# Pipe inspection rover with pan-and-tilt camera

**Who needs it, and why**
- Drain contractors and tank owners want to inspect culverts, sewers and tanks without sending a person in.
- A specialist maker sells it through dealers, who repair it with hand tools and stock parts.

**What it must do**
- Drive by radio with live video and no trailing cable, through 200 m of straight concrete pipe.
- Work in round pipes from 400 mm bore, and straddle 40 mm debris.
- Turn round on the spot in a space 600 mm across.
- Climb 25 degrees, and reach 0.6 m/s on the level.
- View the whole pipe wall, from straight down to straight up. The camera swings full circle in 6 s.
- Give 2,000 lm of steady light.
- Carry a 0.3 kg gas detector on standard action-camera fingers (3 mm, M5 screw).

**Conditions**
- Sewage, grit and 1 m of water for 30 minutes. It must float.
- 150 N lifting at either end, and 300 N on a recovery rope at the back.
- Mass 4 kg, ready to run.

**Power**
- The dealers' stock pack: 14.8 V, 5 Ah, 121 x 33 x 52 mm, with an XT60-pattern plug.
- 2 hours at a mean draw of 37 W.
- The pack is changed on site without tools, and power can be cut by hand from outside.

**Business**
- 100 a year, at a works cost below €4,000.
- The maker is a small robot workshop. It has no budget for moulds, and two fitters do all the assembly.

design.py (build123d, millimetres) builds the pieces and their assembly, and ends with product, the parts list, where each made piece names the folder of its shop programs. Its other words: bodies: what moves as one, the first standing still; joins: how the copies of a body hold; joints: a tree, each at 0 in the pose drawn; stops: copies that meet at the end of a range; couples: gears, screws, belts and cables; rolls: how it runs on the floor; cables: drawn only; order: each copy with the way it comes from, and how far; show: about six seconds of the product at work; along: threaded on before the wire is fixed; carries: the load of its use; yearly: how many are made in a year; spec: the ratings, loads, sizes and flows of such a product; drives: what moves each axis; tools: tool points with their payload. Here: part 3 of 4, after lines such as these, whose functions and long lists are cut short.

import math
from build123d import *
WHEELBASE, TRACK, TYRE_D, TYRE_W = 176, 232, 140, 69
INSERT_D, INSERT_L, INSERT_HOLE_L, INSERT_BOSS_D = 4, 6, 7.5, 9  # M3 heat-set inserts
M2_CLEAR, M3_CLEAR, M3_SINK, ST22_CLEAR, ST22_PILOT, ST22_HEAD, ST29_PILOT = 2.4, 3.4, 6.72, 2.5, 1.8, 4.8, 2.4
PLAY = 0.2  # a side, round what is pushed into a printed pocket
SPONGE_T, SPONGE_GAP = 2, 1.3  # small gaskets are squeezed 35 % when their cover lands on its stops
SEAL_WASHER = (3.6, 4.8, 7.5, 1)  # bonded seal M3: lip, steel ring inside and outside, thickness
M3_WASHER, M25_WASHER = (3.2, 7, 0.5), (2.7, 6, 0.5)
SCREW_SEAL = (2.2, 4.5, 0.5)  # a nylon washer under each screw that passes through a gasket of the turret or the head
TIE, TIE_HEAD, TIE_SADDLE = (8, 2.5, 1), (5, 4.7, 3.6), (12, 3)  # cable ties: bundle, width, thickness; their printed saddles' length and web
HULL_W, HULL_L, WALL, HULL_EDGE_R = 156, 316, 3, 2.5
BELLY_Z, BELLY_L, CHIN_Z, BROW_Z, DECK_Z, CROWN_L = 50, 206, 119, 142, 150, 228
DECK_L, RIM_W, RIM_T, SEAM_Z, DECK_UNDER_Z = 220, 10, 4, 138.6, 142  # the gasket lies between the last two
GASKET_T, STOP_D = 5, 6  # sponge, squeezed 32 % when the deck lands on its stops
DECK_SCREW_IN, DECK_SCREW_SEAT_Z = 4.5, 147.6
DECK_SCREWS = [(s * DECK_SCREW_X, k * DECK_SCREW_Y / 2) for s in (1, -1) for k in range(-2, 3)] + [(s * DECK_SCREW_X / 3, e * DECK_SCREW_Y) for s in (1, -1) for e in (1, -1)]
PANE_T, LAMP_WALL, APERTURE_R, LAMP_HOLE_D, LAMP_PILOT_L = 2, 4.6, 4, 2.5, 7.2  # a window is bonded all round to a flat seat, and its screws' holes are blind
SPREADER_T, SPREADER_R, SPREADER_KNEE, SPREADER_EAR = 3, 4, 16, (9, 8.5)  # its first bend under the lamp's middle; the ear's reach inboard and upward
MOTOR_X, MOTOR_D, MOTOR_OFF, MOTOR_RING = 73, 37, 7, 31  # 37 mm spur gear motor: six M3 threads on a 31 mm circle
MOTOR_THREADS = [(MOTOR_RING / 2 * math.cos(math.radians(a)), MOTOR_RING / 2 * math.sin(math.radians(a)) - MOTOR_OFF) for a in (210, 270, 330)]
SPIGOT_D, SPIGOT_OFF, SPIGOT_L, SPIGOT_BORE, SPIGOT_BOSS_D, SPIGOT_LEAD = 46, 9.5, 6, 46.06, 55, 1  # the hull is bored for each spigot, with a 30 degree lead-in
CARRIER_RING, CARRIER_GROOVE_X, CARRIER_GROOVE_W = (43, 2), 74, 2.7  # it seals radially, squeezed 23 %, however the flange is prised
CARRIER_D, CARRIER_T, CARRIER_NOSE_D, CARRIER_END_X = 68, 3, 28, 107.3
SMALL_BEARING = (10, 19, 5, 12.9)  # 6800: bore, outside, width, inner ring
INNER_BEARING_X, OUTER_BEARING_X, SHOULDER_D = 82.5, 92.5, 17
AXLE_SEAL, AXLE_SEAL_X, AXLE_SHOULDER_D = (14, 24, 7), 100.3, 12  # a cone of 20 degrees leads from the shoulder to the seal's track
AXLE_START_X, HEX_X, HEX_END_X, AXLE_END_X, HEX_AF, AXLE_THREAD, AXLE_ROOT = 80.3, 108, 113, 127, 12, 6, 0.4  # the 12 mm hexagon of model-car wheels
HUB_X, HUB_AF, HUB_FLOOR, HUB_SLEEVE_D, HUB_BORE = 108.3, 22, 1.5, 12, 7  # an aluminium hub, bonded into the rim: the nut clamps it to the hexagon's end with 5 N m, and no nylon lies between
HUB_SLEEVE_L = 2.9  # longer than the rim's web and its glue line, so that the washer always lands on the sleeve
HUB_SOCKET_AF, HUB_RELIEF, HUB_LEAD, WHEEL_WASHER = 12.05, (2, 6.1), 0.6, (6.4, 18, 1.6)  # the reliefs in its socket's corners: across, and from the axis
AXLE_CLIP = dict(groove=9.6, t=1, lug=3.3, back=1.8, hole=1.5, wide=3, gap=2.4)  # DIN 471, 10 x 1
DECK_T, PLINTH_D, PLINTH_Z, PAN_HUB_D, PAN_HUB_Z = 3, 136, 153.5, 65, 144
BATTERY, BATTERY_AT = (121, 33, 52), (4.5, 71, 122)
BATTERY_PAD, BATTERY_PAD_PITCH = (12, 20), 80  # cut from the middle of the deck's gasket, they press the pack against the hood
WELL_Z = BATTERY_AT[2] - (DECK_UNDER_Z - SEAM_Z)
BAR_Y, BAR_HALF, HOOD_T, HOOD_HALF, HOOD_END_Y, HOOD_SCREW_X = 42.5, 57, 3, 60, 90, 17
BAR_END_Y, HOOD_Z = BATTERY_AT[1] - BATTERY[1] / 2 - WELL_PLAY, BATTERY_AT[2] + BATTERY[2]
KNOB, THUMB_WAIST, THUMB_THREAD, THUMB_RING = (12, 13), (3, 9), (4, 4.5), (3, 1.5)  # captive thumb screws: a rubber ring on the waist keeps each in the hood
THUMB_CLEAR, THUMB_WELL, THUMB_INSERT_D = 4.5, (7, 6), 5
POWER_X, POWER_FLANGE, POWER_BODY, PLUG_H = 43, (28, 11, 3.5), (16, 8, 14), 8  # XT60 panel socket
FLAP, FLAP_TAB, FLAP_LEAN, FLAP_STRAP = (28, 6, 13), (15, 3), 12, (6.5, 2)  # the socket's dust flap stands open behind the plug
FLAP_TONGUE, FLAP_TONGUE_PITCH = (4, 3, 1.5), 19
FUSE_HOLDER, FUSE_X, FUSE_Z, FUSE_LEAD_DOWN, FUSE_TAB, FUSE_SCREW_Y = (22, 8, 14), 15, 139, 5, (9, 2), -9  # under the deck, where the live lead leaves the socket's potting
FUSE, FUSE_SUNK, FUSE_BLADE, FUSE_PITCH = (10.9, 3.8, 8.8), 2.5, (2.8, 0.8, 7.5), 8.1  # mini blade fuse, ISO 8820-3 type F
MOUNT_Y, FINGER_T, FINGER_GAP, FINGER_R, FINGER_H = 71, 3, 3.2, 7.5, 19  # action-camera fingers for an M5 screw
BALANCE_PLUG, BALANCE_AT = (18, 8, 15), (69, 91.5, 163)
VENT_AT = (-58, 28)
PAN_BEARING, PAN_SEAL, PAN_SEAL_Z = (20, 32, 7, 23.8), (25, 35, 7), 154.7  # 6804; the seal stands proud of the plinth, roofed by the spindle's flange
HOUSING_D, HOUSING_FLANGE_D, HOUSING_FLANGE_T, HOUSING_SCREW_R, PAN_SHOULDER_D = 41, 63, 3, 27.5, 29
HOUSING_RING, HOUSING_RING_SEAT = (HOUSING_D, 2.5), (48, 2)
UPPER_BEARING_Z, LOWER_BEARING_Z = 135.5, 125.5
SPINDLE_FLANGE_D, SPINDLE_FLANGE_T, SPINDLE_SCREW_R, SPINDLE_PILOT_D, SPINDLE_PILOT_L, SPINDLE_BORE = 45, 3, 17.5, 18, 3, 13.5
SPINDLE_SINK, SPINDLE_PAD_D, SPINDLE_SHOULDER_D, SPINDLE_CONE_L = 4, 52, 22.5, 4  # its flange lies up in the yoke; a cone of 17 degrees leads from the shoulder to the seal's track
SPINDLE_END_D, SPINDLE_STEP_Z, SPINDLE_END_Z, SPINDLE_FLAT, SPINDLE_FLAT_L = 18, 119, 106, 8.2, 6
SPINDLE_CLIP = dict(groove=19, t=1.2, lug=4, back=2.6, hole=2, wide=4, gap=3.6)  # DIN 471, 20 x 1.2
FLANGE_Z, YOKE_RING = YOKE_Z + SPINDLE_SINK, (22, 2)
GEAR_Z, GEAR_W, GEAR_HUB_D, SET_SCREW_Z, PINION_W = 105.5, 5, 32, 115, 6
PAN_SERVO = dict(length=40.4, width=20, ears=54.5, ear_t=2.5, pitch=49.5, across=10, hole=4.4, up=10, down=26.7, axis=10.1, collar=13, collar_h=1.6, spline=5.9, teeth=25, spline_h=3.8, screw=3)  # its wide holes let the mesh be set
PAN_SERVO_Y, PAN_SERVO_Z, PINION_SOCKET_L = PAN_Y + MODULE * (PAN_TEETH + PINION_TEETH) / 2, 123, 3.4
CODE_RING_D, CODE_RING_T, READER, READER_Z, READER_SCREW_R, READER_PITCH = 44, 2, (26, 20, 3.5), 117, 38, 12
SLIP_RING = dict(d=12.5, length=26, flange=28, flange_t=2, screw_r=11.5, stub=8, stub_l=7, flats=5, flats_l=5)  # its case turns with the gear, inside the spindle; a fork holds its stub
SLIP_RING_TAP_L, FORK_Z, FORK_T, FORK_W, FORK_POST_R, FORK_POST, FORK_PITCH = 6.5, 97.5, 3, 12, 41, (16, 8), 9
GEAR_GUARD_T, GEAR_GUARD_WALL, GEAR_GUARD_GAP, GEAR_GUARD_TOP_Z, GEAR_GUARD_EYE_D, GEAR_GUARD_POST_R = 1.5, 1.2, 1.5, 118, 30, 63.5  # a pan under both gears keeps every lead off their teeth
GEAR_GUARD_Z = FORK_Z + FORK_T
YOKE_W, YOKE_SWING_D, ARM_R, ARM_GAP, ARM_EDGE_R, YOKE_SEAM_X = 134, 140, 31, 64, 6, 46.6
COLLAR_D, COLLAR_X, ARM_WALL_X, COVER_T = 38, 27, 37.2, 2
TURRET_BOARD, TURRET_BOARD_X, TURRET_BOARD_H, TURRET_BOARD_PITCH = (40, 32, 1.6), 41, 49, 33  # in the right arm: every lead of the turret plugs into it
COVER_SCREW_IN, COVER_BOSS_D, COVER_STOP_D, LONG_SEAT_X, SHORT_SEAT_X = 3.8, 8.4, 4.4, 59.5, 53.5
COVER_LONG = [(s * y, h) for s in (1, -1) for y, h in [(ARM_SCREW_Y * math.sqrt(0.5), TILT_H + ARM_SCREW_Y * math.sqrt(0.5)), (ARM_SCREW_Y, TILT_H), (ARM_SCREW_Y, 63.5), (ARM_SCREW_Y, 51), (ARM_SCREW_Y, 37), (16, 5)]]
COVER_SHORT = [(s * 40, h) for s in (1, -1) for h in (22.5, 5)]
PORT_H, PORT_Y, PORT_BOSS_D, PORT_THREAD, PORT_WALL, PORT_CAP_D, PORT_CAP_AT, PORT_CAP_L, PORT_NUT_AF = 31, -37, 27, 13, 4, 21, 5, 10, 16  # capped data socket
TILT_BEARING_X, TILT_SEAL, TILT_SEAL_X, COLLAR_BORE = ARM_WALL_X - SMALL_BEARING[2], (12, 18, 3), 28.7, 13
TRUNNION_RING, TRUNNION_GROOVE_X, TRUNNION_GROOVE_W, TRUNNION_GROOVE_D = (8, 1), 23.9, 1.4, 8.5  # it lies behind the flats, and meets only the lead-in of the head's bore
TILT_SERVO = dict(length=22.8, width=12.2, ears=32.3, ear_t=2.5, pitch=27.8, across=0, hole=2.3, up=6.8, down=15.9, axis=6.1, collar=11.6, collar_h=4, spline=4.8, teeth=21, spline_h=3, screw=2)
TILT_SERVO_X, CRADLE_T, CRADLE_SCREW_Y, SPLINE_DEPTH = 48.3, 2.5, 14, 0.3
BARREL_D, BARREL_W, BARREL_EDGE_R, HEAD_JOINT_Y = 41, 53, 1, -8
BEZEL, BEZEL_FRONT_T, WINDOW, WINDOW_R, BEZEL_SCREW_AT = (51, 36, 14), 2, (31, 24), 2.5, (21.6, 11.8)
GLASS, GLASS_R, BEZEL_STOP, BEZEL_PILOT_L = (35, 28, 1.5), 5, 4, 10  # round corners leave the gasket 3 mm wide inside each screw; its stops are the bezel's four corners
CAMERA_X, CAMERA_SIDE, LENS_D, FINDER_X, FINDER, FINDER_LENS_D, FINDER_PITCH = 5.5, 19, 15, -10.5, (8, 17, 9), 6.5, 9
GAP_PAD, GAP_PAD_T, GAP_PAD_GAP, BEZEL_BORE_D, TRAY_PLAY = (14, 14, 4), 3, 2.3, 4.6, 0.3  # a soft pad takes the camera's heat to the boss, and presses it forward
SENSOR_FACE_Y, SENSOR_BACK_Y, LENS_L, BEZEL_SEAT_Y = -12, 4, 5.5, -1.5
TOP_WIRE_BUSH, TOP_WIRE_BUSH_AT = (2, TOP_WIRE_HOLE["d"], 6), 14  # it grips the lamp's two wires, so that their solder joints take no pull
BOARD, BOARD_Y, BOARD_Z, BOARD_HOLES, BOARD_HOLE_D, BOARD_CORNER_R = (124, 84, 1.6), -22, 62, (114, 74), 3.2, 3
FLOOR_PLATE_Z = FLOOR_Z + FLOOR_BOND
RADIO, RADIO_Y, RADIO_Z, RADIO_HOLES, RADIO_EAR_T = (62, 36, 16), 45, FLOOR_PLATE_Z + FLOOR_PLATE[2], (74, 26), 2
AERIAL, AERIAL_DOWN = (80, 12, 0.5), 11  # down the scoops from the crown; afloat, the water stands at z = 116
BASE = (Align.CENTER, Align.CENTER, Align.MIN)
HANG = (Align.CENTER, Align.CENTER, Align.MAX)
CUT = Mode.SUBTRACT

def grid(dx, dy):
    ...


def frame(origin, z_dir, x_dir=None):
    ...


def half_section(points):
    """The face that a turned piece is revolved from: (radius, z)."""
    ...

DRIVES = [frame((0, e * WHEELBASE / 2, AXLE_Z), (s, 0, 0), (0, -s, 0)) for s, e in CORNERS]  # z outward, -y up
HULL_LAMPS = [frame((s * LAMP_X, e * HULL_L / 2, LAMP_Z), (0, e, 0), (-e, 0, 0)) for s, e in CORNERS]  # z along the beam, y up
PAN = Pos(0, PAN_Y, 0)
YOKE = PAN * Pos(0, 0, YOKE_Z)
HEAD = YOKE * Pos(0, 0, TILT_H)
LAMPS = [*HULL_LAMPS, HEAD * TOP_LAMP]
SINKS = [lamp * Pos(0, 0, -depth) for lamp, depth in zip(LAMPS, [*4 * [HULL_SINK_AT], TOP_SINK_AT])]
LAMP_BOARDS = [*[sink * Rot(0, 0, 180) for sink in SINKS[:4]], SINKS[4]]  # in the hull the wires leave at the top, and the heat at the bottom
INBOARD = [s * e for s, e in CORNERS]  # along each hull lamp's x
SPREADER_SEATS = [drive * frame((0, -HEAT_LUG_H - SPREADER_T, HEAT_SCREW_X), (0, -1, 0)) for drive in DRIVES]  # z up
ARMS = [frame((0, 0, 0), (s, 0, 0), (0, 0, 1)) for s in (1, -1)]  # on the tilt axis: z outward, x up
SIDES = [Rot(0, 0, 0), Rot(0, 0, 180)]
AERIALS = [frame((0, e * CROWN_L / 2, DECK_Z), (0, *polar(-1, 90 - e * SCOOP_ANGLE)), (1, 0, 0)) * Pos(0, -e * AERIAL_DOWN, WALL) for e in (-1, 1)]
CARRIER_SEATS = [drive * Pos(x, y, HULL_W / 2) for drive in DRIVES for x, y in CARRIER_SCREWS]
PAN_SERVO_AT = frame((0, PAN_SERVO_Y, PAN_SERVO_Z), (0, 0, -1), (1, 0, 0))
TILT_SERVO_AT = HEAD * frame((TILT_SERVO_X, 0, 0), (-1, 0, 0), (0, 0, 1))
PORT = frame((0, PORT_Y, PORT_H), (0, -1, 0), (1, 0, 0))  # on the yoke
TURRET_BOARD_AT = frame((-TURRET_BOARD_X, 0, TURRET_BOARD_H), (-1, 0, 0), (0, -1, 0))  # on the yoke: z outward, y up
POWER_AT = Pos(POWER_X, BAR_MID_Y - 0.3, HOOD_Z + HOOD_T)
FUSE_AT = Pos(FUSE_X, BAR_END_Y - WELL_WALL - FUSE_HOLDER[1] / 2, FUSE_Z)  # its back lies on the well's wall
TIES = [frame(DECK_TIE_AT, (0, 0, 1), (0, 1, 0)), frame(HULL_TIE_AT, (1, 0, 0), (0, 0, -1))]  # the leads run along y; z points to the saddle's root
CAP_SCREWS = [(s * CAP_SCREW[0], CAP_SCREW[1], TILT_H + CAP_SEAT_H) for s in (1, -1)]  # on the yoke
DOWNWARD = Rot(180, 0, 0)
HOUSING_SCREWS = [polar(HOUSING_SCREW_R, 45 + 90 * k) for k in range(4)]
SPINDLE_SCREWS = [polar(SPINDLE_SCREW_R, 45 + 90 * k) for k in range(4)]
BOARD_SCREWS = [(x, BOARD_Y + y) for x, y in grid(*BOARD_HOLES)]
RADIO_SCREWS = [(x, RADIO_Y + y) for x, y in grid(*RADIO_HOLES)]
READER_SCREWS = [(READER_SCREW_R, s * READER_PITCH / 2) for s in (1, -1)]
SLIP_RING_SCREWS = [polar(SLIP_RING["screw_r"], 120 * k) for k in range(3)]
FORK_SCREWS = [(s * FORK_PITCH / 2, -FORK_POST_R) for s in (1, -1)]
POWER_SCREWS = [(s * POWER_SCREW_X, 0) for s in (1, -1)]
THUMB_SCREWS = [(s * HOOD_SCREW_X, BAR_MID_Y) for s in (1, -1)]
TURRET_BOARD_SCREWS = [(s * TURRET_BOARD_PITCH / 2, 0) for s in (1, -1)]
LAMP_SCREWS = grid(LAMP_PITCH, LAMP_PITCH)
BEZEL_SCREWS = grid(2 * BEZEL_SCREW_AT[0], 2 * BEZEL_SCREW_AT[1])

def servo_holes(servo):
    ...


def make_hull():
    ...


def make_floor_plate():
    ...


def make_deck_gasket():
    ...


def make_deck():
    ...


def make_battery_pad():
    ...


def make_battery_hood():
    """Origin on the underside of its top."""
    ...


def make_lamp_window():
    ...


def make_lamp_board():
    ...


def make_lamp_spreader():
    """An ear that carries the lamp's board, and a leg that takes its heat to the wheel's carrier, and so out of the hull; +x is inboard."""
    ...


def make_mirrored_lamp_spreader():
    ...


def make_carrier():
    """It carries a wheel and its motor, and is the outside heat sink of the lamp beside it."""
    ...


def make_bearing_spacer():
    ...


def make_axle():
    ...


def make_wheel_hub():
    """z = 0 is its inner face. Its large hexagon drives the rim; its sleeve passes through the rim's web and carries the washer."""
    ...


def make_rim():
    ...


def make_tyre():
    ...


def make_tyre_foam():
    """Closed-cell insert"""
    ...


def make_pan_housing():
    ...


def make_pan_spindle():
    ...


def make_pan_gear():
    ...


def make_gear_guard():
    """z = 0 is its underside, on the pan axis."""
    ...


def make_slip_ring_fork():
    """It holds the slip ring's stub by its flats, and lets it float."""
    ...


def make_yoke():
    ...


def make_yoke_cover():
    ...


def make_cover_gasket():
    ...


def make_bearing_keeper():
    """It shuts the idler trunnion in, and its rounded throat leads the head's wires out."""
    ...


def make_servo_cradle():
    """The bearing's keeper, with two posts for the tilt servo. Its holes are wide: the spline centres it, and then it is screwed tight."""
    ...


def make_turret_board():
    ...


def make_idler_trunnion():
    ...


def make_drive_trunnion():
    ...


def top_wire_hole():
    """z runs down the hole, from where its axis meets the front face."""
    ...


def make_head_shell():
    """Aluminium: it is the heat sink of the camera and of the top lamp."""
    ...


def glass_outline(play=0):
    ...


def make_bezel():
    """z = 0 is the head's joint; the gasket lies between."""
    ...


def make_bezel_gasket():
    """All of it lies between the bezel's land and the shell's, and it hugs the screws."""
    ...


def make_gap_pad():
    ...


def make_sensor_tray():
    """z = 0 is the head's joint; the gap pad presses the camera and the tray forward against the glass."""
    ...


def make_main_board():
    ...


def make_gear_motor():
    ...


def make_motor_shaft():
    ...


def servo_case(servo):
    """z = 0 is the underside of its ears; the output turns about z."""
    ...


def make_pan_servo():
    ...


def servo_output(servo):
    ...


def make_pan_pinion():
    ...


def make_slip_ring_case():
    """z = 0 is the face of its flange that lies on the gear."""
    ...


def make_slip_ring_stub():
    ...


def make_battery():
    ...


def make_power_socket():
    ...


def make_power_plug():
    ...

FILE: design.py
def make_dust_flap():
    """Origin on the socket's rear edge, half way up its flange. With the plug pulled it is folded shut, clear of hood and pack."""
    (wide, deep, high), (strap, t), foot = FLAP, FLAP_STRAP, POWER_FLANGE[2] - 2 * PLAY
    cup = Pos(0, -0.5, foot / 2 + 1.5) * Rot(-FLAP_LEAN, 0, 0)
    with BuildPart() as flap:
        with Locations(cup):
            Box(wide, deep, high, align=(Align.CENTER, Align.MIN, Align.MIN))
        fillet(flap.edges(), 1.2)
        with Locations(cup):
            Box(FLAP_TAB[0], t, high + FLAP_TAB[1], align=(Align.CENTER, Align.MIN, Align.MIN))  # thumb tab
            with Locations((0, 0, high / 2)):
                Box(POWER_BODY[0], 2 * (deep - t), POWER_BODY[1], mode=CUT)
        Box(wide - 2, t, foot, align=(Align.CENTER, Align.MIN, Align.CENTER))
        Box(strap, t, foot + 0.5, align=(Align.CENTER, Align.MIN, Align.MIN))  # hinge strap
        with GridLocations(FLAP_TONGUE_PITCH, 0, 2, 1):
            Box(*FLAP_TONGUE, align=(Align.CENTER, Align.MAX, Align.CENTER))
    return flap.part


def make_fuse():
    """z = 0 is the top of its body; the blades point up."""
    with BuildPart() as fuse:
        Box(*FUSE, align=HANG)
        with GridLocations(FUSE_PITCH, 0, 2, 1):
            Box(*FUSE_BLADE, align=BASE)
    return fuse.part


def make_fuse_holder():
    """z = 0 is the top of its tab; the leads leave its ends, and the fuse is pulled out downward."""
    with BuildPart() as holder:
        Box(*FUSE_HOLDER, align=HANG)
        fillet(holder.edges().filter_by(Axis.Z), 1.5)
        with BuildSketch():
            SlotCenterPoint((0, FUSE_SCREW_Y / 2 - 1), (0, FUSE_SCREW_Y), FUSE_TAB[0])
            with Locations((0, FUSE_SCREW_Y)):
                Circle(M3_CLEAR / 2, mode=CUT)
        extrude(amount=-FUSE_TAB[1])
        with Locations((0, 0, FUSE_SUNK - FUSE_HOLDER[2])):
            Box(FUSE[0] + PLAY, FUSE[1] + PLAY, FUSE[2], align=HANG, mode=CUT)
            with GridLocations(FUSE_PITCH, 0, 2, 1):
                Box(FUSE_BLADE[0], FUSE_BLADE[1] - 0.04, FUSE_BLADE[2] + 0.5, align=BASE, mode=CUT)
    return holder.part


def make_cable_tie():
    """Drawn shut about y, its tail cut flush."""
    r, wide, t = TIE[0] / 2, *TIE[1:]
    with BuildPart() as tie:
        with BuildSketch(Plane.XZ):
            for size, mode in ((r + t, Mode.ADD), (r, CUT)):
                Circle(size, mode=mode)
                Rectangle(size, size, align=(Align.MAX, Align.MAX), mode=mode)
        extrude(amount=wide / 2, both=True)
        with Locations((-r - t / 2, 0, -r)):
            Box(*TIE_HEAD, align=HANG)
    return tie.part


def make_camera_glass():
    with BuildPart() as glass:
        extrude(glass_outline(), amount=GLASS[2])
    return glass.part


def make_balance_plug():
    with BuildPart() as plug:
        Box(*BALANCE_PLUG)
        fillet(plug.edges().filter_by(Axis.Y), 1.2)
        with Locations((-1, BALANCE_PLUG[1] / 2, 0)):
            Box(9, 1.5, 11, mode=CUT)
    return plug.part


def make_accessory_mount():
    with BuildPart() as mount:
        with BuildSketch():
            RectangleRounded(34, 30, 4)
        extrude(amount=4)
        with BuildSketch(Plane.XY.offset(4)):  # the quick-release buckle and its two prongs
            RectangleRounded(22, 28, 2)
            with GridLocations(28, 0, 2, 1):
                RectangleRounded(4.5, 24, 1.5)
        extrude(amount=4.5)
        with BuildSketch(*[Plane.YZ.offset(x) for x in (FINGER_GAP / 2, -FINGER_GAP / 2 - FINGER_T)]):
            with Locations((0, FINGER_H)):
                Circle(FINGER_R)
                Rectangle(2 * FINGER_R, FINGER_H - 4, align=(Align.CENTER, Align.MAX))
                Circle(2.6, mode=CUT)
        extrude(amount=FINGER_T)
    return mount.part


def make_data_socket():
    with BuildPart() as socket:
        revolve(half_section([(0, -13), (PORT_THREAD / 2, -13), (PORT_THREAD / 2, 0), (PORT_CAP_D / 2, 0), (PORT_CAP_D / 2, 2.5), (PORT_CAP_D / 2 - 1.5, 2.5), (PORT_CAP_D / 2 - 1.5, PORT_CAP_AT),
                              (8, PORT_CAP_AT), (8, PORT_CAP_AT + 7), (5.5, PORT_CAP_AT + 7), (5.5, 2), (0, 2)]))
    return socket.part


def make_socket_cap():
    with BuildPart() as cap:
        Cylinder(PORT_CAP_D / 2, PORT_CAP_L, align=BASE)
        chamfer(cap.edges().group_by(Axis.Z)[-1], 0.8)
        with Locations((0, 0, 3)):
            with PolarLocations(PORT_CAP_D / 2 + 0.3, 18):
                Cylinder(0.9, PORT_CAP_L, align=BASE, mode=CUT)  # grip flutes
        Cylinder(2, PORT_CAP_L + 1.5, align=BASE)  # stud for its tether
        Cylinder(8, 7.5, align=BASE, mode=CUT)
    return cap.part


def make_camera():
    """z = 0 is its back."""
    deep = SENSOR_BACK_Y - SENSOR_FACE_Y
    with BuildPart() as camera:
        Box(CAMERA_SIDE, CAMERA_SIDE, deep, align=BASE)
        Cylinder(LENS_D / 2, deep + LENS_L, align=BASE)
        with Locations((0, 0, deep + LENS_L)):
            Cone(3, LENS_D / 2 - 1.5, 1.5, align=HANG, mode=CUT)
    return camera.part


def make_range_finder():
    deep = FINDER[2]
    with BuildPart() as finder:
        Box(*FINDER, align=BASE)
        with GridLocations(0, FINDER_PITCH, 1, 2):
            Cylinder(FINDER_LENS_D / 2, deep + LENS_L, align=BASE)
            with Locations((0, 0, deep + LENS_L)):
                Cylinder(FINDER_LENS_D / 2 - 1, 0.6, align=HANG, mode=CUT)
    return finder.part


def make_radio():
    with BuildPart() as radio:
        Box(*RADIO, align=BASE)
        with Locations((0, 0, RADIO[2])):
            with GridLocations(5, 0, 11, 1):
                Box(2.5, RADIO[1], 4, align=HANG, mode=CUT)  # cooling fins
        Box(RADIO_HOLES[0] + 8, RADIO[1], RADIO_EAR_T, align=BASE)
        with Locations(*grid(*RADIO_HOLES)):
            Hole(1.6)
    return radio.part

def make_encoder_reader():
    with BuildPart() as reader:
        with Locations((GEAR_HUB_D / 2 + 1.5, 0, 0)):
            Box(*READER, align=(Align.MIN, Align.CENTER, Align.MAX))
        with Locations(*READER_SCREWS):
            Hole(1.6)
    return reader.part


def make_vent():
    with BuildPart() as vent:
        with BuildSketch():
            RegularPolygon(5, 6, major_radius=False)
        extrude(amount=2.5)
        Cylinder(4.8, 5, align=BASE)
        Cylinder(3, 7, align=HANG)
    return vent.part


def slab(size):
    with BuildPart() as part:
        Box(*size, align=BASE)
    return part.part


# ================================================================ standard parts
def ring(bore, outside, high):
    with BuildPart() as part:
        Cylinder(outside / 2, high, align=BASE)
        Hole(bore / 2)
    return part.part


def bonded_seal(lip, web, outside, t):
    r, w = lip / 2, web / 2 - 0.01
    with BuildPart() as rubber:
        revolve(half_section([(r, 0.3 * t), (r + 0.15, -0.15), (r + 0.3, -0.15), (w, 0), (w, t), (r + 0.3, t + 0.15), (r + 0.15, t + 0.15), (r, 0.7 * t)]))
    return ring(web, outside, t), rubber.part


def bearing_rings(bore, outside, width, inner):
    return ring(bore, inner, width), ring(inner + 0.4, outside, width)


def o_ring(bore, cord):
    with BuildPart() as part:
        Torus((bore + cord) / 2, cord / 2)
    return part.part


def shaft_seal(shaft, outside, width, dust_lip=True):
    """z = 0 is its back, with the second lip; the sprung lip faces +z."""
    r, h = shaft / 2, (outside - shaft) / 2
    case = [(0.93, 0), (1, 0.1), (1, 0.9), (0.93, 1), (0.76, 1), (0.72, 0.95), (0.72, 0.28)]
    lip = [(0.3, 0.28), (0.25, 0.42), (0.4, 0.6), (0.4, 0.85), (0.23, 0.95), (0, 0.74), (0, 0.7), (0.2, 0.28), *([(0.2, 0.18), (0, 0.1), (0, 0.04)] if dust_lip else []), (0.22, 0)]
    with BuildPart() as seal:
        revolve(half_section([*[(r + a * h, b * width) for a, b in case], *[(r + a * width, b * width) for a, b in lip]]))
    return seal.part


def circlip(groove, t, lug, back, hole, wide, gap):
    inner, across = groove / 2, gap / 2 + wide / 2
    down = math.sqrt((inner + lug - hole) ** 2 - across**2)
    with BuildPart() as clip:
        with BuildSketch():
            with Locations((0, 0.2 * back)):
                Circle(inner + 0.8 * back)
            with Locations((-across, -0.6 * inner), (across, -0.6 * inner)):
                Rectangle(wide, inner + lug, align=(Align.CENTER, Align.MAX))
            Circle(inner + lug, mode=Mode.INTERSECT)
            Circle(inner, mode=CUT)
            Rectangle(gap, inner + 2 * lug, align=(Align.CENTER, Align.MAX), mode=CUT)
            with Locations((-across, -down), (across, -down)):
                Circle(hole / 2, mode=CUT)
        extrude(amount=t)
    return clip.part


def screw(d, length, head, key):
    """head: its half outline from the bearing face up; key: the hexagon socket's size."""
    top = head[-1][1]
    with BuildPart() as part:
        revolve(half_section([(0, -length), (0.38 * d, -length), (d / 2, 0.12 * d - length), (d / 2, head[0][1]), *[p for p in head if p[0] != d / 2], (0, top)]))
        with BuildSketch(Plane.XY.offset(top)):
            RegularPolygon(key / 2, 6, major_radius=False)
        extrude(amount=-0.4 * d, mode=CUT)
    return part.part


def cap_screw(d, length):
    r, key = {2: (1.9, 1.5), 3: (2.75, 2.5)}[d]
    return screw(d, length, [(r, 0), (r, 0.9 * d), (r - 0.1 * d, d)], key)


def button_screw(length):
    return screw(3, length, [(2.85, 0), (2.85, 0.25), (2.6, 0.66), (1.3, 1.65)], 2)


def countersunk_screw(length):
    return screw(3, length, [(1.5, -1.86), (M3_SINK / 2, 0)], 2)


def pan_head_screw(d, length, point=0.8):
    """point: the length of its tip, in diameters."""
    r, high = {2: (2, 1.6), 2.2: (2.1, 1.8), 2.9: (2.75, 2.4)}[d]
    with BuildPart() as part:
        revolve(half_section([(0, -length), ((1 - point) * d / 2, -length), (d / 2, point * d - length), (d / 2, 0), (r, 0), (r, 0.58 * high), (0.66 * r, high), (0, high)]))
        with Locations((0, 0, high)):
            Box(r, 0.25 * r, 0.6 * high, align=HANG, mode=CUT)
            Box(0.25 * r, r, 0.6 * high, align=HANG, mode=CUT)
    return part.part


def make_thumb_screw():
    with BuildPart() as part:
        Cylinder(KNOB[0] / 2, KNOB[1], align=BASE)
        chamfer(part.edges().group_by(Axis.Z)[-1], 0.8)
        with PolarLocations(KNOB[0] / 2 + 0.1, 20):
            with Locations((0, 0, 3)):
                Cylinder(0.55, KNOB[1], align=BASE, mode=CUT)
        Cylinder(THUMB_WAIST[0] / 2, THUMB_WAIST[1], align=HANG)
        with Locations((0, 0, -THUMB_WAIST[1])):
            Cylinder(THUMB_THREAD[0] / 2, THUMB_THREAD[1], align=HANG)
        chamfer(part.edges().group_by(Axis.Z)[0], 0.4)
    return part.part


def make_stud():
    with BuildPart() as part:
        Cylinder(1.5, 8, align=BASE)
        chamfer(part.edges().group_by(Axis.Z)[-1], 0.36)
    return part.part


def make_set_screw():
    with BuildPart() as part:
        Cylinder(2, 8, align=HANG)
        chamfer(part.edges().group_by(Axis.Z)[0], 0.5)
        with BuildSketch():
            RegularPolygon(1, 6, major_radius=False)
        extrude(amount=-2, mode=CUT)
    return part.part


def make_insert(d=3, outside=INSERT_D):
    with BuildPart() as part:
        Cylinder(outside / 2, INSERT_L, align=HANG)
        Hole(d / 2)
    return part.part


def nut(d, flats, high, collar=0):
    with BuildPart() as part:
        with BuildSketch():
            RegularPolygon(flats / 2, 6, major_radius=False)
        extrude(amount=high)
        if collar:
            with Locations((0, 0, high)):
                Cone(0.47 * flats, 0.4 * flats, collar, align=BASE)
        Hole(d / 2)
    return part.part


def on_drives(station, x=0, y=0):
    return [drive * Pos(x, y, station) for drive in DRIVES]


def on_arms(station):
    return [HEAD * side * Pos(0, 0, station) for side in ARMS]


def on_head(x, y, z=0):
    return HEAD * frame((x, y, z), (0, -1, 0), (1, 0, 0))


MOTOR_SEATS = [drive * Pos(x, y, HULL_W / 2 + CARRIER_T) for drive in DRIVES for x, y in MOTOR_THREADS]
WHEEL_BEARINGS = on_drives(INNER_BEARING_X) + on_drives(OUTER_BEARING_X)
PAN_BEARINGS = [PAN * Pos(0, 0, z) for z in (UPPER_BEARING_Z, LOWER_BEARING_Z)]
LONG_SEATS, SHORT_SEATS = ([YOKE * side * frame((x, y, h), (1, 0, 0)) for side in SIDES for y, h in spots] for x, spots in ((LONG_SEAT_X, COVER_LONG), (SHORT_SEAT_X, COVER_SHORT)))
BEZEL_SEATS = [on_head(x, BEZEL_SEAT_Y, z) * DOWNWARD for x, z in BEZEL_SCREWS]
WASHER_X = HEX_END_X + HUB_FLOOR + HUB_SLEEVE_L
PINION_AT = PAN_SERVO_AT * Pos(0, 0, PAN_SERVO["up"] + PAN_SERVO["collar_h"] + PAN_SERVO["spline_h"] - PINION_SOCKET_L)

if __name__ == "__main__":
    small_inner, small_outer = bearing_rings(*SMALL_BEARING)
    pan_inner, pan_outer = bearing_rings(*PAN_BEARING)
    insert, hood_insert, (sealing_washer, sealing_lip) = make_insert(), make_insert(THUMB_THREAD[0], THUMB_INSERT_D), bonded_seal(*SEAL_WASHER)
    carrier_ring, thumb_ring, m3_washer, m25_washer, battery_pad, stud, m3_nut = o_ring(*CARRIER_RING), o_ring(*THUMB_RING), ring(*M3_WASHER), ring(*M25_WASHER), make_battery_pad(), make_stud(), nut(3, 5.5, 2.4, 1.6)
    carrier, axle, axle_clip, axle_seal, motor, motor_shaft = make_carrier(), make_axle(), circlip(**AXLE_CLIP), shaft_seal(*AXLE_SEAL), make_gear_motor(), make_motor_shaft()
    spacer, rim, tyre, foam, wheel_washer, wheel_nut = make_bearing_spacer(), make_rim(), make_tyre(), make_tyre_foam(), ring(*WHEEL_WASHER), nut(AXLE_THREAD, 10, 5.2, 1.8)
    wheel_hub, screw_seal, cable_tie = make_wheel_hub(), ring(*SCREW_SEAL), make_cable_tie()
    window, lamp_board, spreader, mirrored_spreader = make_lamp_window(), make_lamp_board(), make_lamp_spreader(), make_mirrored_lamp_spreader()
    cover, cover_gasket, tilt_seal, trunnion_ring, aerial, thumb_screw = make_yoke_cover(), make_cover_gasket(), shaft_seal(*TILT_SEAL, False), o_ring(*TRUNNION_RING), slab(AERIAL), make_thumb_screw()
    m2x6, pan_m2x6, m3x8, m3x12, button_m3x14, sunk_m3x8 = cap_screw(2, 6), pan_head_screw(2, 6, 0.12), cap_screw(3, 8), cap_screw(3, 12), button_screw(14), countersunk_screw(8)
    st22x6, st22x9, st22x13, st22x16, st22x19, st29x9, st29x13 = (pan_head_screw(*size) for size in ((2.2, 6.5), (2.2, 9.5), (2.2, 13), (2.2, 16), (2.2, 19), (2.9, 9.5), (2.9, 13)))
    assembly = Compound(children=[
        Location() * make_hull(),  # Hull-1
        *[seat * insert for seat in CARRIER_SEATS],  # Side insert
        *[Pos(x, y, SEAM_Z) * insert for x, y in DECK_SCREWS],  # Rim insert
        *[lamp * Pos(0, 0, -PANE_T) * window for lamp in LAMPS],  # Lamp window
        *[lamp * Pos(x, y, 0) * st22x6 for lamp in HULL_LAMPS for x, y in LAMP_SCREWS],  # Lamp screw
        *[at * lamp_board for at in LAMP_BOARDS],  # Lamp board
        *[sink * Pos(0, 0, -SPREADER_T) * spreader for sink, way in zip(SINKS, INBOARD) if way > 0],  # Lamp spreader
        *[sink * Pos(0, 0, -SPREADER_T) * mirrored_spreader for sink, way in zip(SINKS, INBOARD) if way < 0],  # Mirrored lamp spreader
        *[seat * m3_washer for seat in SPREADER_SEATS],  # Spreader washer
        *[seat * Pos(0, 0, M3_WASHER[2]) * m3x8 for seat in SPREADER_SEATS],  # Spreader screw
        *[at * carrier for at in on_drives(HULL_W / 2)],  # Carrier
        *[at * carrier_ring for at in on_drives(CARRIER_GROOVE_X + CARRIER_GROOVE_W / 2, 0, -SPIGOT_OFF)],  # Carrier O-ring
        *[seat * Pos(0, 0, CARRIER_T) * m3x8 for seat in CARRIER_SEATS],  # Carrier screw
        *[at * small_inner for at in WHEEL_BEARINGS],  # Wheel bearing inner ring
        *[at * small_outer for at in WHEEL_BEARINGS],  # Wheel bearing outer ring
        *[at * spacer for at in on_drives(INNER_BEARING_X + SMALL_BEARING[2])],  # Bearing spacer
        *[at * axle_seal for at in on_drives(AXLE_SEAL_X)],  # Axle seal
        *[at * axle for at in on_drives(AXLE_START_X)],  # Axle
        *[at * axle_clip for at in on_drives(INNER_BEARING_X - AXLE_CLIP["t"])],  # Axle circlip
        *[at * motor for at in on_drives(MOTOR_X)],  # Gear motor
        *[at * motor_shaft for at in on_drives(MOTOR_X)],  # Motor shaft
        *[seat * sealing_washer for seat in MOTOR_SEATS],  # Motor washer
        *[seat * sealing_lip for seat in MOTOR_SEATS],  # Motor washer lip
        *[seat * Pos(0, 0, SEAL_WASHER[3]) * m3x12 for seat in MOTOR_SEATS],  # Motor screw
        *[at * wheel_hub for at in on_drives(HUB_X)],  # Wheel hub
        *[at * rim for at in on_drives(TRACK / 2)],  # Rim
        *[at * tyre for at in on_drives(TRACK / 2)],  # Tyre
        *[at * foam for at in on_drives(TRACK / 2)],  # Tyre foam
        *[at * wheel_washer for at in on_drives(WASHER_X)],  # Wheel washer
        *[at * wheel_nut for at in on_drives(WASHER_X + WHEEL_WASHER[2])],  # Wheel nut
        Pos(0, 0, FLOOR_PLATE_Z) * make_floor_plate(),  # Floor plate-1
        *[Pos(x, y, FLOOR_PLATE_Z) * stud for x, y in RADIO_SCREWS],  # Radio stud
        Pos(0, RADIO_Y, RADIO_Z) * make_radio(),  # Radio-1
        *[Pos(x, y, RADIO_Z + RADIO_EAR_T) * m3_nut for x, y in RADIO_SCREWS],  # Radio nut
        Pos(0, BOARD_Y, BOARD_Z) * make_main_board(),  # Main board-1
        *[Pos(x, y, BOARD_Z + BOARD[2]) * st29x9 for x, y in BOARD_SCREWS],  # Board screw
        *[at * aerial for at in AERIALS],  # Aerial
        Pos(0, 0, (SEAM_Z + DECK_UNDER_Z - GASKET_T) / 2) * make_deck_gasket(),  # Deck gasket-1
        Location() * make_deck(),  # Deck-1
        *[Pos(x, y, DECK_SCREW_SEAT_Z) * button_m3x14 for x, y in DECK_SCREWS],  # Deck screw
        *[PAN * Pos(x, y, PAN_HUB_Z) * DOWNWARD * insert for x, y in HOUSING_SCREWS],  # Hub insert
        *[Pos(x, y, HOOD_Z - THUMB_WELL[1]) * hood_insert for x, y in THUMB_SCREWS],  # Hood insert
        Pos(*VENT_AT, DECK_Z) * make_vent(),  # Vent-1
        Pos(*VENT_AT, DECK_Z - DECK_T) * DOWNWARD * nut(6, 10, 3),  # Vent nut-1
        POWER_AT * make_power_socket(),  # Power socket-1
        *[POWER_AT * Pos(x, y, POWER_FLANGE[2]) * st22x9 for x, y in POWER_SCREWS],  # Socket screw
        POWER_AT * Pos(0, 0, POWER_FLANGE[2]) * make_power_plug(),  # Battery plug-1
        POWER_AT * Pos(0, POWER_FLANGE[1] / 2, POWER_FLANGE[2] / 2) * make_dust_flap(),  # Dust flap-1
        FUSE_AT * make_fuse_holder(),  # Fuse holder-1
        FUSE_AT * Pos(0, 0, FUSE_SUNK - FUSE_HOLDER[2]) * make_fuse(),  # Inlet fuse-1
        FUSE_AT * Pos(0, FUSE_SCREW_Y, -FUSE_TAB[1]) * DOWNWARD * st29x9,  # Holder screw-1
        *[at * cable_tie for at in TIES],  # Cable tie
        *[Pos(BATTERY_AT[0] + s * BATTERY_PAD_PITCH / 2, BATTERY_AT[1], (WELL_Z + BATTERY_AT[2] - GASKET_T) / 2) * battery_pad for s in (1, -1)],  # Battery pad
        Pos(*BATTERY_AT) * make_battery(),  # Battery-1
        Pos(*BALANCE_AT) * make_balance_plug(),  # Balance plug-1
        Pos(0, 0, HOOD_Z) * make_battery_hood(),  # Battery hood-1
        *[Pos(x, y, HOOD_Z + HOOD_T) * thumb_screw for x, y in THUMB_SCREWS],  # Thumb screw
        *[Pos(x, y, HOOD_Z - THUMB_WELL[1] + 0.6 * THUMB_RING[1]) * thumb_ring for x, y in THUMB_SCREWS],  # Thumb screw retainer
        Pos(0, MOUNT_Y, HOOD_Z + HOOD_T) * make_accessory_mount(),  # Accessory mount-1
        PAN * make_pan_housing(),  # Pan housing-1
        PAN * Pos(0, 0, PAN_HUB_Z + HOUSING_RING_SEAT[1] / 2) * o_ring(*HOUSING_RING),  # Housing O-ring-1
        *[PAN * Pos(x, y, PAN_HUB_Z - HOUSING_FLANGE_T) * DOWNWARD * m3x8 for x, y in HOUSING_SCREWS],  # Housing screw
        *[at * pan_inner for at in PAN_BEARINGS],  # Pan bearing inner ring
        *[at * pan_outer for at in PAN_BEARINGS],  # Pan bearing outer ring
        PAN * Pos(0, 0, PAN_SEAL_Z - PAN_SEAL[2]) * shaft_seal(*PAN_SEAL),  # Pan seal-1
        PAN * make_pan_spindle(),  # Pan spindle-1
        PAN * Pos(0, 0, LOWER_BEARING_Z - SPINDLE_CLIP["t"]) * circlip(**SPINDLE_CLIP),  # Spindle circlip-1
        PAN * Pos(0, 0, GEAR_Z) * make_pan_gear(),  # Pan gear-1
        PAN * frame((-SPINDLE_FLAT - 8, 0, SET_SCREW_Z), (-1, 0, 0)) * make_set_screw(),  # Set screw-1
        PAN * Pos(0, 0, GEAR_Z + GEAR_W) * ring(GEAR_HUB_D + 0.1, CODE_RING_D, CODE_RING_T),  # Encoder ring-1
        PAN * Pos(0, 0, READER_Z) * make_encoder_reader(),  # Encoder reader-1
        *[PAN * Pos(x, y, READER_Z - READER[2]) * DOWNWARD * st29x9 for x, y in READER_SCREWS],  # Reader screw
        PAN * Pos(0, 0, GEAR_Z) * make_slip_ring_case(),  # Slip ring case-1
        PAN * Pos(0, 0, GEAR_Z) * make_slip_ring_stub(),  # Slip ring stub-1
        *[PAN * Pos(x, y, GEAR_Z - SLIP_RING["flange_t"]) * DOWNWARD * m2x6 for x, y in SLIP_RING_SCREWS],  # Slip ring screw
        PAN * Pos(0, 0, GEAR_GUARD_Z) * make_gear_guard(),  # Gear guard-1
        PAN * Pos(0, GEAR_GUARD_POST_R, GEAR_GUARD_Z) * DOWNWARD * st29x9,  # Guard screw-1
        PAN * Pos(0, 0, FORK_Z) * make_slip_ring_fork(),  # Slip ring fork-1
        *[PAN * Pos(x, y, FORK_Z) * DOWNWARD * st29x13 for x, y in FORK_SCREWS],  # Fork screw
        PAN_SERVO_AT * make_pan_servo(),  # Pan servo-1
        PAN_SERVO_AT * servo_output(PAN_SERVO),  # Pan servo output-1
        *[PAN_SERVO_AT * Pos(x, y, PAN_SERVO["ear_t"]) * m3_washer for x, y in servo_holes(PAN_SERVO)],  # Pan servo washer
        *[PAN_SERVO_AT * Pos(x, y, PAN_SERVO["ear_t"] + M3_WASHER[2]) * st29x9 for x, y in servo_holes(PAN_SERVO)],  # Pan servo screw
        PINION_AT * make_pan_pinion(),  # Pan pinion-1
        PINION_AT * Pos(0, 0, PINION_W) * button_screw(6),  # Pinion screw-1
        YOKE * make_yoke(),  # Yoke-1
        YOKE * Pos(0, 0, SPINDLE_SINK + 0.75) * o_ring(*YOKE_RING),  # Yoke O-ring-1
        *[YOKE * Pos(x, y, SPINDLE_SINK) * DOWNWARD * insert for x, y in SPINDLE_SCREWS],  # Yoke insert
        *[YOKE * Pos(x, y, SPINDLE_SINK - SPINDLE_FLANGE_T) * DOWNWARD * sunk_m3x8 for x, y in SPINDLE_SCREWS],  # Spindle screw
        YOKE * PORT * make_data_socket(),  # Data socket-1
        YOKE * PORT * Pos(0, 0, -PORT_WALL) * DOWNWARD * nut(PORT_THREAD, PORT_NUT_AF, 3),  # Socket nut-1
        YOKE * PORT * Pos(0, 0, PORT_CAP_AT) * make_socket_cap(),  # Socket cap-1
        YOKE * TURRET_BOARD_AT * make_turret_board(),  # Turret board-1
        *[YOKE * TURRET_BOARD_AT * Pos(x, y, TURRET_BOARD[2]) * st22x6 for x, y in TURRET_BOARD_SCREWS],  # Turret board screw
        *[YOKE * side * frame((YOKE_SEAM_X + (SPONGE_GAP - SPONGE_T) / 2, 0, 0), (1, 0, 0), (0, 1, 0)) * cover_gasket for side in SIDES],  # Cover gasket
        *[YOKE * side * cover for side in SIDES],  # Yoke cover
        *[seat * screw_seal for seat in LONG_SEATS + SHORT_SEATS],  # Cover screw seal
        *[seat * Pos(0, 0, SCREW_SEAL[2]) * st22x19 for seat in LONG_SEATS],  # Long cover screw
        *[seat * Pos(0, 0, SCREW_SEAL[2]) * st22x13 for seat in SHORT_SEATS],  # Short cover screw
        *[YOKE * Pos(at) * st22x6 for at in CAP_SCREWS],  # Arm cap screw
        *[at * DOWNWARD * tilt_seal for at in on_arms(TILT_SEAL_X + TILT_SEAL[2])],  # Tilt seal
        *[at * small_inner for at in on_arms(TILT_BEARING_X)],  # Tilt bearing inner ring
        *[at * small_outer for at in on_arms(TILT_BEARING_X)],  # Tilt bearing outer ring
        HEAD * ARMS[0] * make_drive_trunnion(),  # Drive trunnion-1
        HEAD * ARMS[1] * make_idler_trunnion(),  # Idler trunnion-1
        *[at * trunnion_ring for at in on_arms(TRUNNION_GROOVE_X + TRUNNION_GROOVE_W / 2)],  # Trunnion O-ring
        HEAD * ARMS[0] * Pos(0, 0, ARM_WALL_X) * make_servo_cradle(),  # Servo cradle-1
        HEAD * ARMS[1] * Pos(0, 0, ARM_WALL_X) * make_bearing_keeper(),  # Bearing keeper-1
        *[HEAD * ARMS[0] * Pos(0, s * CRADLE_SCREW_Y, ARM_WALL_X + CRADLE_T) * m25_washer for s in (1, -1)],  # Cradle washer
        *[at * Pos(0, s * CRADLE_SCREW_Y, washer) * st22x9 for at, washer in zip(on_arms(ARM_WALL_X + CRADLE_T), (M25_WASHER[2], 0)) for s in (1, -1)],  # Cradle screw
        TILT_SERVO_AT * servo_case(TILT_SERVO),  # Tilt servo-1
        TILT_SERVO_AT * servo_output(TILT_SERVO),  # Tilt servo output-1
        *[TILT_SERVO_AT * Pos(x, y, 0) * DOWNWARD * st22x9 for x, y in servo_holes(TILT_SERVO)],  # Tilt servo screw
        HEAD * make_head_shell(),  # Head shell-1
        HEAD * top_wire_hole() * Pos(0, 0, TOP_WIRE_BUSH_AT) * ring(*TOP_WIRE_BUSH),  # Lamp wire grommet-1
        *[LAMPS[4] * Pos(x, y, 0) * pan_m2x6 for x, y in LAMP_SCREWS],  # Top lamp screw
        on_head(0, HEAD_JOINT_Y) * make_bezel(),  # Bezel-1
        on_head(0, HEAD_JOINT_Y - (SPONGE_GAP - SPONGE_T) / 2) * make_bezel_gasket(),  # Bezel gasket-1
        on_head(0, HEAD_JOINT_Y - BEZEL[2] + BEZEL_FRONT_T + GLASS[2]) * make_camera_glass(),  # Camera glass-1
        on_head(0, HEAD_JOINT_Y) * make_sensor_tray(),  # Sensor tray-1
        on_head(CAMERA_X, SENSOR_BACK_Y + (GAP_PAD_GAP + GAP_PAD_T) / 2) * make_gap_pad(),  # Gap pad-1
        on_head(CAMERA_X, SENSOR_BACK_Y) * make_camera(),  # Camera-1
        on_head(FINDER_X, SENSOR_FACE_Y + FINDER[2]) * make_range_finder(),  # Range finder-1
        *[seat * screw_seal for seat in BEZEL_SEATS],  # Bezel screw seal
        *[seat * Pos(0, 0, SCREW_SEAL[2]) * st22x16 for seat in BEZEL_SEATS],  # Bezel screw
    ])


# ================================================================ the product
def copies(piece, first, last=None):
    return [f"{piece}-{k}" for k in range(first, (last or first) + 1)]


def share(piece, k, each):
    """The k-th lot of a piece that comes in lots."""
    return copies(piece, each * (k - 1) + 1, each * k)


def way(place, sign=1):
    return [round(sign * v, 5) for v in Plane(place).z_dir]


def put(names, toward=(0, 0, 1), travel=30):
    return {"put": names.split(", ") if isinstance(names, str) else names, "from": list(toward), "travel": travel}


def led(names, *path):
    return {"put": names.split(", ") if isinstance(names, str) else names, "path": [list(move) for move in path]}


def made(folder, material, finish):
    return {"folder": folder, "material": material, "finish": finish}


def unit(name, material, finish, grams, **more):
    return {"bought": name, "material": material, "finish": finish, "grams": grams, **more}


def thread(male, d, pitch, start, end):
    return {"male": male, "d": d, "pitch": pitch, "from": list(start), "to": list(end)}


UP, DOWN, FORE, AFT, LEFT, RIGHT = (0, 0, 1), (0, 0, -1), (0, -1, 0), (0, 1, 0), (1, 0, 0), (-1, 0, 0)
WHEELS = ["front left wheel", "front right wheel", "rear left wheel", "rear right wheel"]
BLACK, PAINTED, ANODISED = "#1b1c1f plastic", "#1b1c1f paint", "#222326 anodised"
GEAR_MOTOR = "gear motor 37 x 57 mm, heavy duty, 100:1, 12 V, 100 rpm, 0.6 N m rated, 3.3 N m and 5.5 A at stall, two-channel Hall encoder"
PAN_DRIVE = "hobby servo standard 60 g, digital, metal gears, turns on and on, 6 V, 1.8 N m, 55 rpm"
TILT_DRIVE = "hobby servo micro 16 g, digital, metal gears, 180 deg, 6 V, 0.38 N m"
PACK = "lithium polymer battery 4S, 14.8 V, 5000 mAh, 74 Wh, in a sealed case, with protection and thermistor, XT60 lead and balance lead"
ENCODER = "off-axis absolute magnetic encoder, 44 mm ring and reader, 14 bit, 3.3 V"
DATA_PORT = "USB panel socket 13 mm, IP68, with nut and tethered screw cap"
BONDED_SEAL = "bonded seal M3, 3.6 x 7.5 x 1, stainless and nitrile"
TYRE = "model monster-truck tyre 140 x 69 for a 78 mm rim, with foam insert"
CAPSULE = "capsule slip ring 12.5 mm, 18 ways of 2 A, gold on gold, for HD video and USB 2.0, with leads and keyed plugs"
SPREADERS = ["Mirrored lamp spreader-1", "Lamp spreader-1", "Lamp spreader-2", "Mirrored lamp spreader-2"]  # by corner

PIECES = {
    "Hull": made("hull", "PA12", PAINTED), "Deck": made("deck", "PA12", PAINTED), "Battery hood": made("battery_hood", "PA12", PAINTED), "Rim": made("rim", "PA12", BLACK),
    "Yoke": made("yoke", "PA12", PAINTED), "Yoke cover": made("yoke_cover", "PA12", PAINTED), "Servo cradle": made("servo_cradle", "PA12", BLACK), "Bearing keeper": made("bearing_keeper", "PA12", BLACK),
    "Sensor tray": made("sensor_tray", "PA12", BLACK), "Bezel": made("bezel", "PA12", "#f0501e paint"), "Slip ring fork": made("slip_ring_fork", "PA12", BLACK),
    "Gear guard": made("gear_guard", "PA12", BLACK), "Wheel hub": made("wheel_hub", "aluminium 6061-T6", ANODISED),
    # The foam is closed-cell silicone sponge; the gap pad a soft silicone filled to 5 W/mK
    "Deck gasket": made("deck_gasket", "foam", "#f0501e rubber"), "Battery pad": made("battery_pad", "foam", "#f0501e rubber"), "Cover gasket": made("cover_gasket", "foam", "black rubber"),
    "Bezel gasket": made("bezel_gasket", "foam", "black rubber"), "Gap pad": made("gap_pad", "silicone", "grey rubber"),
    "Lamp window": made("lamp_window", "PC", "clear"), "Floor plate": made("floor_plate", "aluminium 5052-H32", ANODISED),
    "Lamp spreader": made("lamp_spreader", "aluminium 1050-H14", ANODISED), "Mirrored lamp spreader": made("mirrored_lamp_spreader", "aluminium 1050-H14", ANODISED),
    "Lamp board": made("lamp_board", "FR4", "white plastic"), "Main board": made("main_board", "FR4", "green plastic"), "Turret board": made("turret_board", "FR4", "green plastic"),
    "Carrier": made("carrier", "aluminium 6061-T6", ANODISED), "Pan housing": made("pan_housing", "aluminium 6061-T6", ANODISED),
    "Head shell": made("head_shell", "aluminium 6061-T6", ANODISED), "Pan gear": made("pan_gear", "aluminium 6061-T6", ANODISED),
    "Pan spindle": made("pan_spindle", "stainless steel 316", "stainless steel"), "Axle": made("axle", "stainless steel 420", "stainless steel"),
    "Bearing spacer": made("bearing_spacer", "stainless steel 316", "stainless steel"),
    "Drive trunnion": made("drive_trunnion", "stainless steel 316", "stainless steel"), "Idler trunnion": made("idler_trunnion", "stainless steel 316", "stainless steel"),

    "Tyre": unit(TYRE, "rubber NR", "#1d1e21 rubber", 150), "Tyre foam": unit(TYRE, "foam", "grey foam", 13),
    "Gear motor": unit(GEAR_MOTOR, "steel", "zinc steel", 200, threads=[thread(False, 3, 0.5, (x, y, 0), (x, y, -3.5)) for x, y in MOTOR_THREADS]),
    "Motor shaft": unit(GEAR_MOTOR, "steel", "steel", 7),
    "Pan servo": unit(PAN_DRIVE, "PA6-GF30", "black plastic", 58),
    "Pan servo output": unit(PAN_DRIVE, "steel", "steel", 1.2, threads=[thread(False, 3, 0.5, (0, 0, 15.4), (0, 0, 10.4))]),
    "Pan pinion": unit("servo gear, module 0.8, 30 teeth, 6 wide, for a 25-tooth spline", "brass", "brass", 22),
    "Slip ring case": unit(CAPSULE, "PC", "black plastic", 9), "Slip ring stub": unit(CAPSULE, "PC", "black plastic", 3),
    "Tilt servo": unit(TILT_DRIVE, "PA6-GF30", "black plastic", 15), "Tilt servo output": unit(TILT_DRIVE, "brass", "brass", 0.7),
    "Encoder ring": unit(ENCODER, "steel", "blackened steel", 8), "Encoder reader": unit(ENCODER, "FR4", "green plastic", 4),
    "Battery": unit(PACK, "lithium polymer", "#26282c plastic", 470), "Battery plug": unit(PACK, "PA6", "#f2b134 plastic", 7), "Balance plug": unit(PACK, "PA6", "white plastic", 3),
    "Power socket": unit("XT60 panel socket, two poles, 30 A (60 A peak), with leads", "PA6", "#f2b134 plastic", 8),
    "Dust flap": unit("push-on dust flap, XT60 panel pattern, silicone", "silicone", "#f2b134 rubber", 2),
    "Fuse holder": unit("in-line holder for a mini blade fuse, 32 V, 30 A, with mounting tab and 1.5 mm2 leads", "PA6", "black plastic", 6),
    "Inlet fuse": unit("mini blade fuse 20 A, 32 V", "PA6", "yellow plastic", 0.6),
    "Cable tie": unit("cable tie 2.5 x 100, nylon, 80 N", "pa66", "natural white nylon", 0.3, flexible=True),
    **{f"{name} screw seal": unit("sealing washer 2.2 x 4.5 x 0.5, nylon", "PA6", "black plastic", 0.01) for name in ("Cover", "Bezel")},
    "Radio": unit("radio control and HD video air unit, 2.4 GHz, 9 to 18 V, 5 W", "aluminium", "aluminium", 70),  # it lies on heat-sink paste
    "Aerial": unit("flexible dipole aerial 2.4 GHz, self-adhesive, with coaxial lead", "PET", "black plastic", 2),
    "Camera": unit("camera module 4K, 1/2.3 inch, 2.1 mm lens, 5 V, 2 W", "aluminium", "black plastic", 16),
    "Range finder": unit("laser range finder module, class 1, 3.3 V, 0.3 W", "ABS", "black plastic", 4),
    "Lamp wire grommet": unit("slit sleeve grommet 2 x 5.2 x 6, silicone", "silicone", "black rubber", 0.1),
    "Camera glass": unit("coated window glass 35 x 28 x 1.5, corners R5", "glass", "clear", 3.6),
    "Accessory mount": unit("action-camera quick-release buckle on a self-adhesive base", "PC", "black plastic", 11),
    "Data socket": unit(DATA_PORT, "PA6", "black plastic", 6, threads=[thread(True, PORT_THREAD, 1, (0, 0, 0), (0, 0, -13)), thread(True, 16, 1, (0, 0, PORT_CAP_AT), (0, 0, PORT_CAP_AT + 7))]),
    "Socket nut": unit("panel nut M13 x 1", "PA6", "black plastic", 0.5, threads=[thread(False, PORT_THREAD, 1, (0, 0, 0), (0, 0, 3))]),
    "Socket cap": unit("screw cap M16 x 1 with tether, for a panel socket", "PA6", "black plastic", 2, threads=[thread(False, 16, 1, (0, 0, 0), (0, 0, 7.5))]),
    "Vent": unit("membrane pressure vent M6 x 0.75, IP68, with seal", "PA6", "black plastic", 1, threads=[thread(True, 6, 0.75, (0, 0, 0), (0, 0, -7))]),
    "Thumb screw": unit("captive knurled thumb screw M4 x 13.5, knob 12 x 13", "stainless steel", "blackened steel", 12,
                        threads=[thread(True, THUMB_THREAD[0], 0.7, (0, 0, -THUMB_WAIST[1]), (0, 0, -THUMB_WAIST[1] - THUMB_THREAD[1]))]),
    # The axles' and the pan seal turn their sprung lips to the water, so that they pump outward and its pressure shuts them. The second lip keeps grease behind the first, and the spring's hollow is
    # packed with grease too
    "Axle seal": unit("rotary shaft seal 14 x 24 x 7, type AS with dust lip, nbr, stainless spring", "rubber", "black rubber", 4),
    "Pan seal": unit("rotary shaft seal 25 x 35 x 7, type AS with dust lip, nbr, stainless spring", "rubber", "black rubber", 7),
    "Tilt seal": unit("rotary shaft seal 12 x 18 x 3, springless lip, nbr", "rubber", "black rubber", 1),
    "Axle circlip": unit("shaft circlip DIN 471 10 x 1, groove 9.6 x 1.1", "spring steel", "blackened spring steel", 0.4, flexible=True),
    "Spindle circlip": unit("shaft circlip DIN 471 20 x 1.2, groove 19 x 1.3", "spring steel", "blackened spring steel", 1.3, flexible=True),
    "Motor washer": unit(BONDED_SEAL, "stainless steel", "stainless steel", 0.2), "Motor washer lip": unit(BONDED_SEAL, "rubber", "black rubber", 0.01),
    **{f"{name} insert": {"bought": "INSERT M3x6"} for name in ("Side", "Rim", "Hub", "Yoke")}, "Hood insert": {"bought": "INSERT M4x6"},
    # The bearings are stainless, greased and sealed on both sides (2RS), and the O-rings nitrile of 70 Shore A
    **{f"{name} bearing {part} ring": {"bought": f"BEARING {size}", "finish": "stainless steel"} for name, size in (("Wheel", 6800), ("Tilt", 6800), ("Pan", 6804)) for part in ("inner", "outer")},
    **{name: {"bought": "ORING {}x{}".format(*size)} for name, size in (("Carrier O-ring", CARRIER_RING), ("Housing O-ring", HOUSING_RING), ("Yoke O-ring", YOKE_RING), ("Trunnion O-ring", TRUNNION_RING),
                                                                        ("Thumb screw retainer", THUMB_RING))},
    # The machine screws and the set screw have a nylon locking patch on their threads
    **{name: {"bought": size, "material": "stainless steel", "finish": "stainless steel"} for name, size in {
        "Pan servo washer": "ISO7089 M3", "Spreader washer": "ISO7089 M3", "Cradle washer": "ISO7089 M2.5", "Motor screw": "ISO4762 M3x12", "Carrier screw": "ISO4762 M3x8", "Housing screw": "ISO4762 M3x8", "Spreader screw": "ISO4762 M3x8",
        "Slip ring screw": "ISO4762 M2x6", "Top lamp screw": "ISO7045 M2x6", "Radio stud": "STUD M3x8", "Radio nut": "ISO10511 M3",
        "Deck screw": "ISO7380 M3x14", "Pinion screw": "ISO7380 M3x6", "Spindle screw": "ISO10642 M3x8", "Set screw": "ISO4026 M4x8", "Vent nut": "ISO4035 M6x0.75",
        "Board screw": "TAPPING 2.9x9.5", "Fork screw": "TAPPING 2.9x13", "Guard screw": "TAPPING 2.9x9.5", "Holder screw": "TAPPING 2.9x9.5", "Reader screw": "TAPPING 2.9x9.5", "Pan servo screw": "TAPPING 2.9x9.5",
        "Long cover screw": "TAPPING 2.2x19", "Short cover screw": "TAPPING 2.2x13", "Bezel screw": "TAPPING 2.2x16", "Cradle screw": "TAPPING 2.2x9.5", "Tilt servo screw": "TAPPING 2.2x9.5",
        "Socket screw": "TAPPING 2.2x9.5", "Lamp screw": "TAPPING 2.2x6.5", "Turret board screw": "TAPPING 2.2x6.5", "Arm cap screw": "TAPPING 2.2x6.5"}.items()},
    "Wheel washer": unit("large or penny washer ISO7093 M6, 18 x 1.6, stainless", "stainless steel", "blackened steel", 2.8),
    "Wheel nut": {"bought": "ISO7040 M6", "material": "stainless steel", "finish": "blackened steel"},
}

BODIES = {
    "hull": ["Hull-1"],
    **{wheel: [f"{piece}-{k}" for piece in ("Axle", "Axle circlip", "Bearing spacer", "Motor shaft", "Wheel hub", "Rim", "Tyre", "Tyre foam", "Wheel washer", "Wheel nut", "Wheel bearing inner ring")]
       + [f"Wheel bearing inner ring-{k + 4}"] for k, wheel in enumerate(WHEELS, 1)},
    "pinion": ["Pan servo output-1", "Pan pinion-1", "Pinion screw-1"],
    "turret": ["Yoke-1", "Yoke O-ring-1", "Pan spindle-1", "Spindle circlip-1", "Pan gear-1", "Set screw-1", "Encoder ring-1", "Data socket-1", "Socket nut-1", "Socket cap-1", "Servo cradle-1", "Tilt servo-1",
               "Bearing keeper-1", "Slip ring case-1", "Turret board-1",
               *[name for piece, count in (("Pan bearing inner ring", 2), ("Yoke insert", 4), ("Spindle screw", 4), ("Cover gasket", 2), ("Yoke cover", 2), ("Long cover screw", 2 * len(COVER_LONG)),
                                           ("Short cover screw", 2 * len(COVER_SHORT)), ("Tilt bearing outer ring", 2), ("Tilt seal", 2), ("Cradle screw", 4), ("Cradle washer", 2), ("Tilt servo screw", 2),
                                           ("Slip ring screw", 3), ("Turret board screw", 2), ("Arm cap screw", 2), ("Cover screw seal", len(LONG_SEATS + SHORT_SEATS))) for name in copies(piece, 1, count)]],
    "head": ["Head shell-1", "Bezel-1", "Camera glass-1", "Sensor tray-1", "Camera-1", "Range finder-1", "Drive trunnion-1", "Idler trunnion-1", "Tilt servo output-1", "Lamp window-5", "Lamp board-5",
             "Lamp wire grommet-1", "Gap pad-1", "Bezel gasket-1", *copies("Top lamp screw", 1, 4), *copies("Bezel screw", 1, 4), *copies("Bezel screw seal", 1, 4),
             *copies("Tilt bearing inner ring", 1, 2), *copies("Trunnion O-ring", 1, 2)],
}
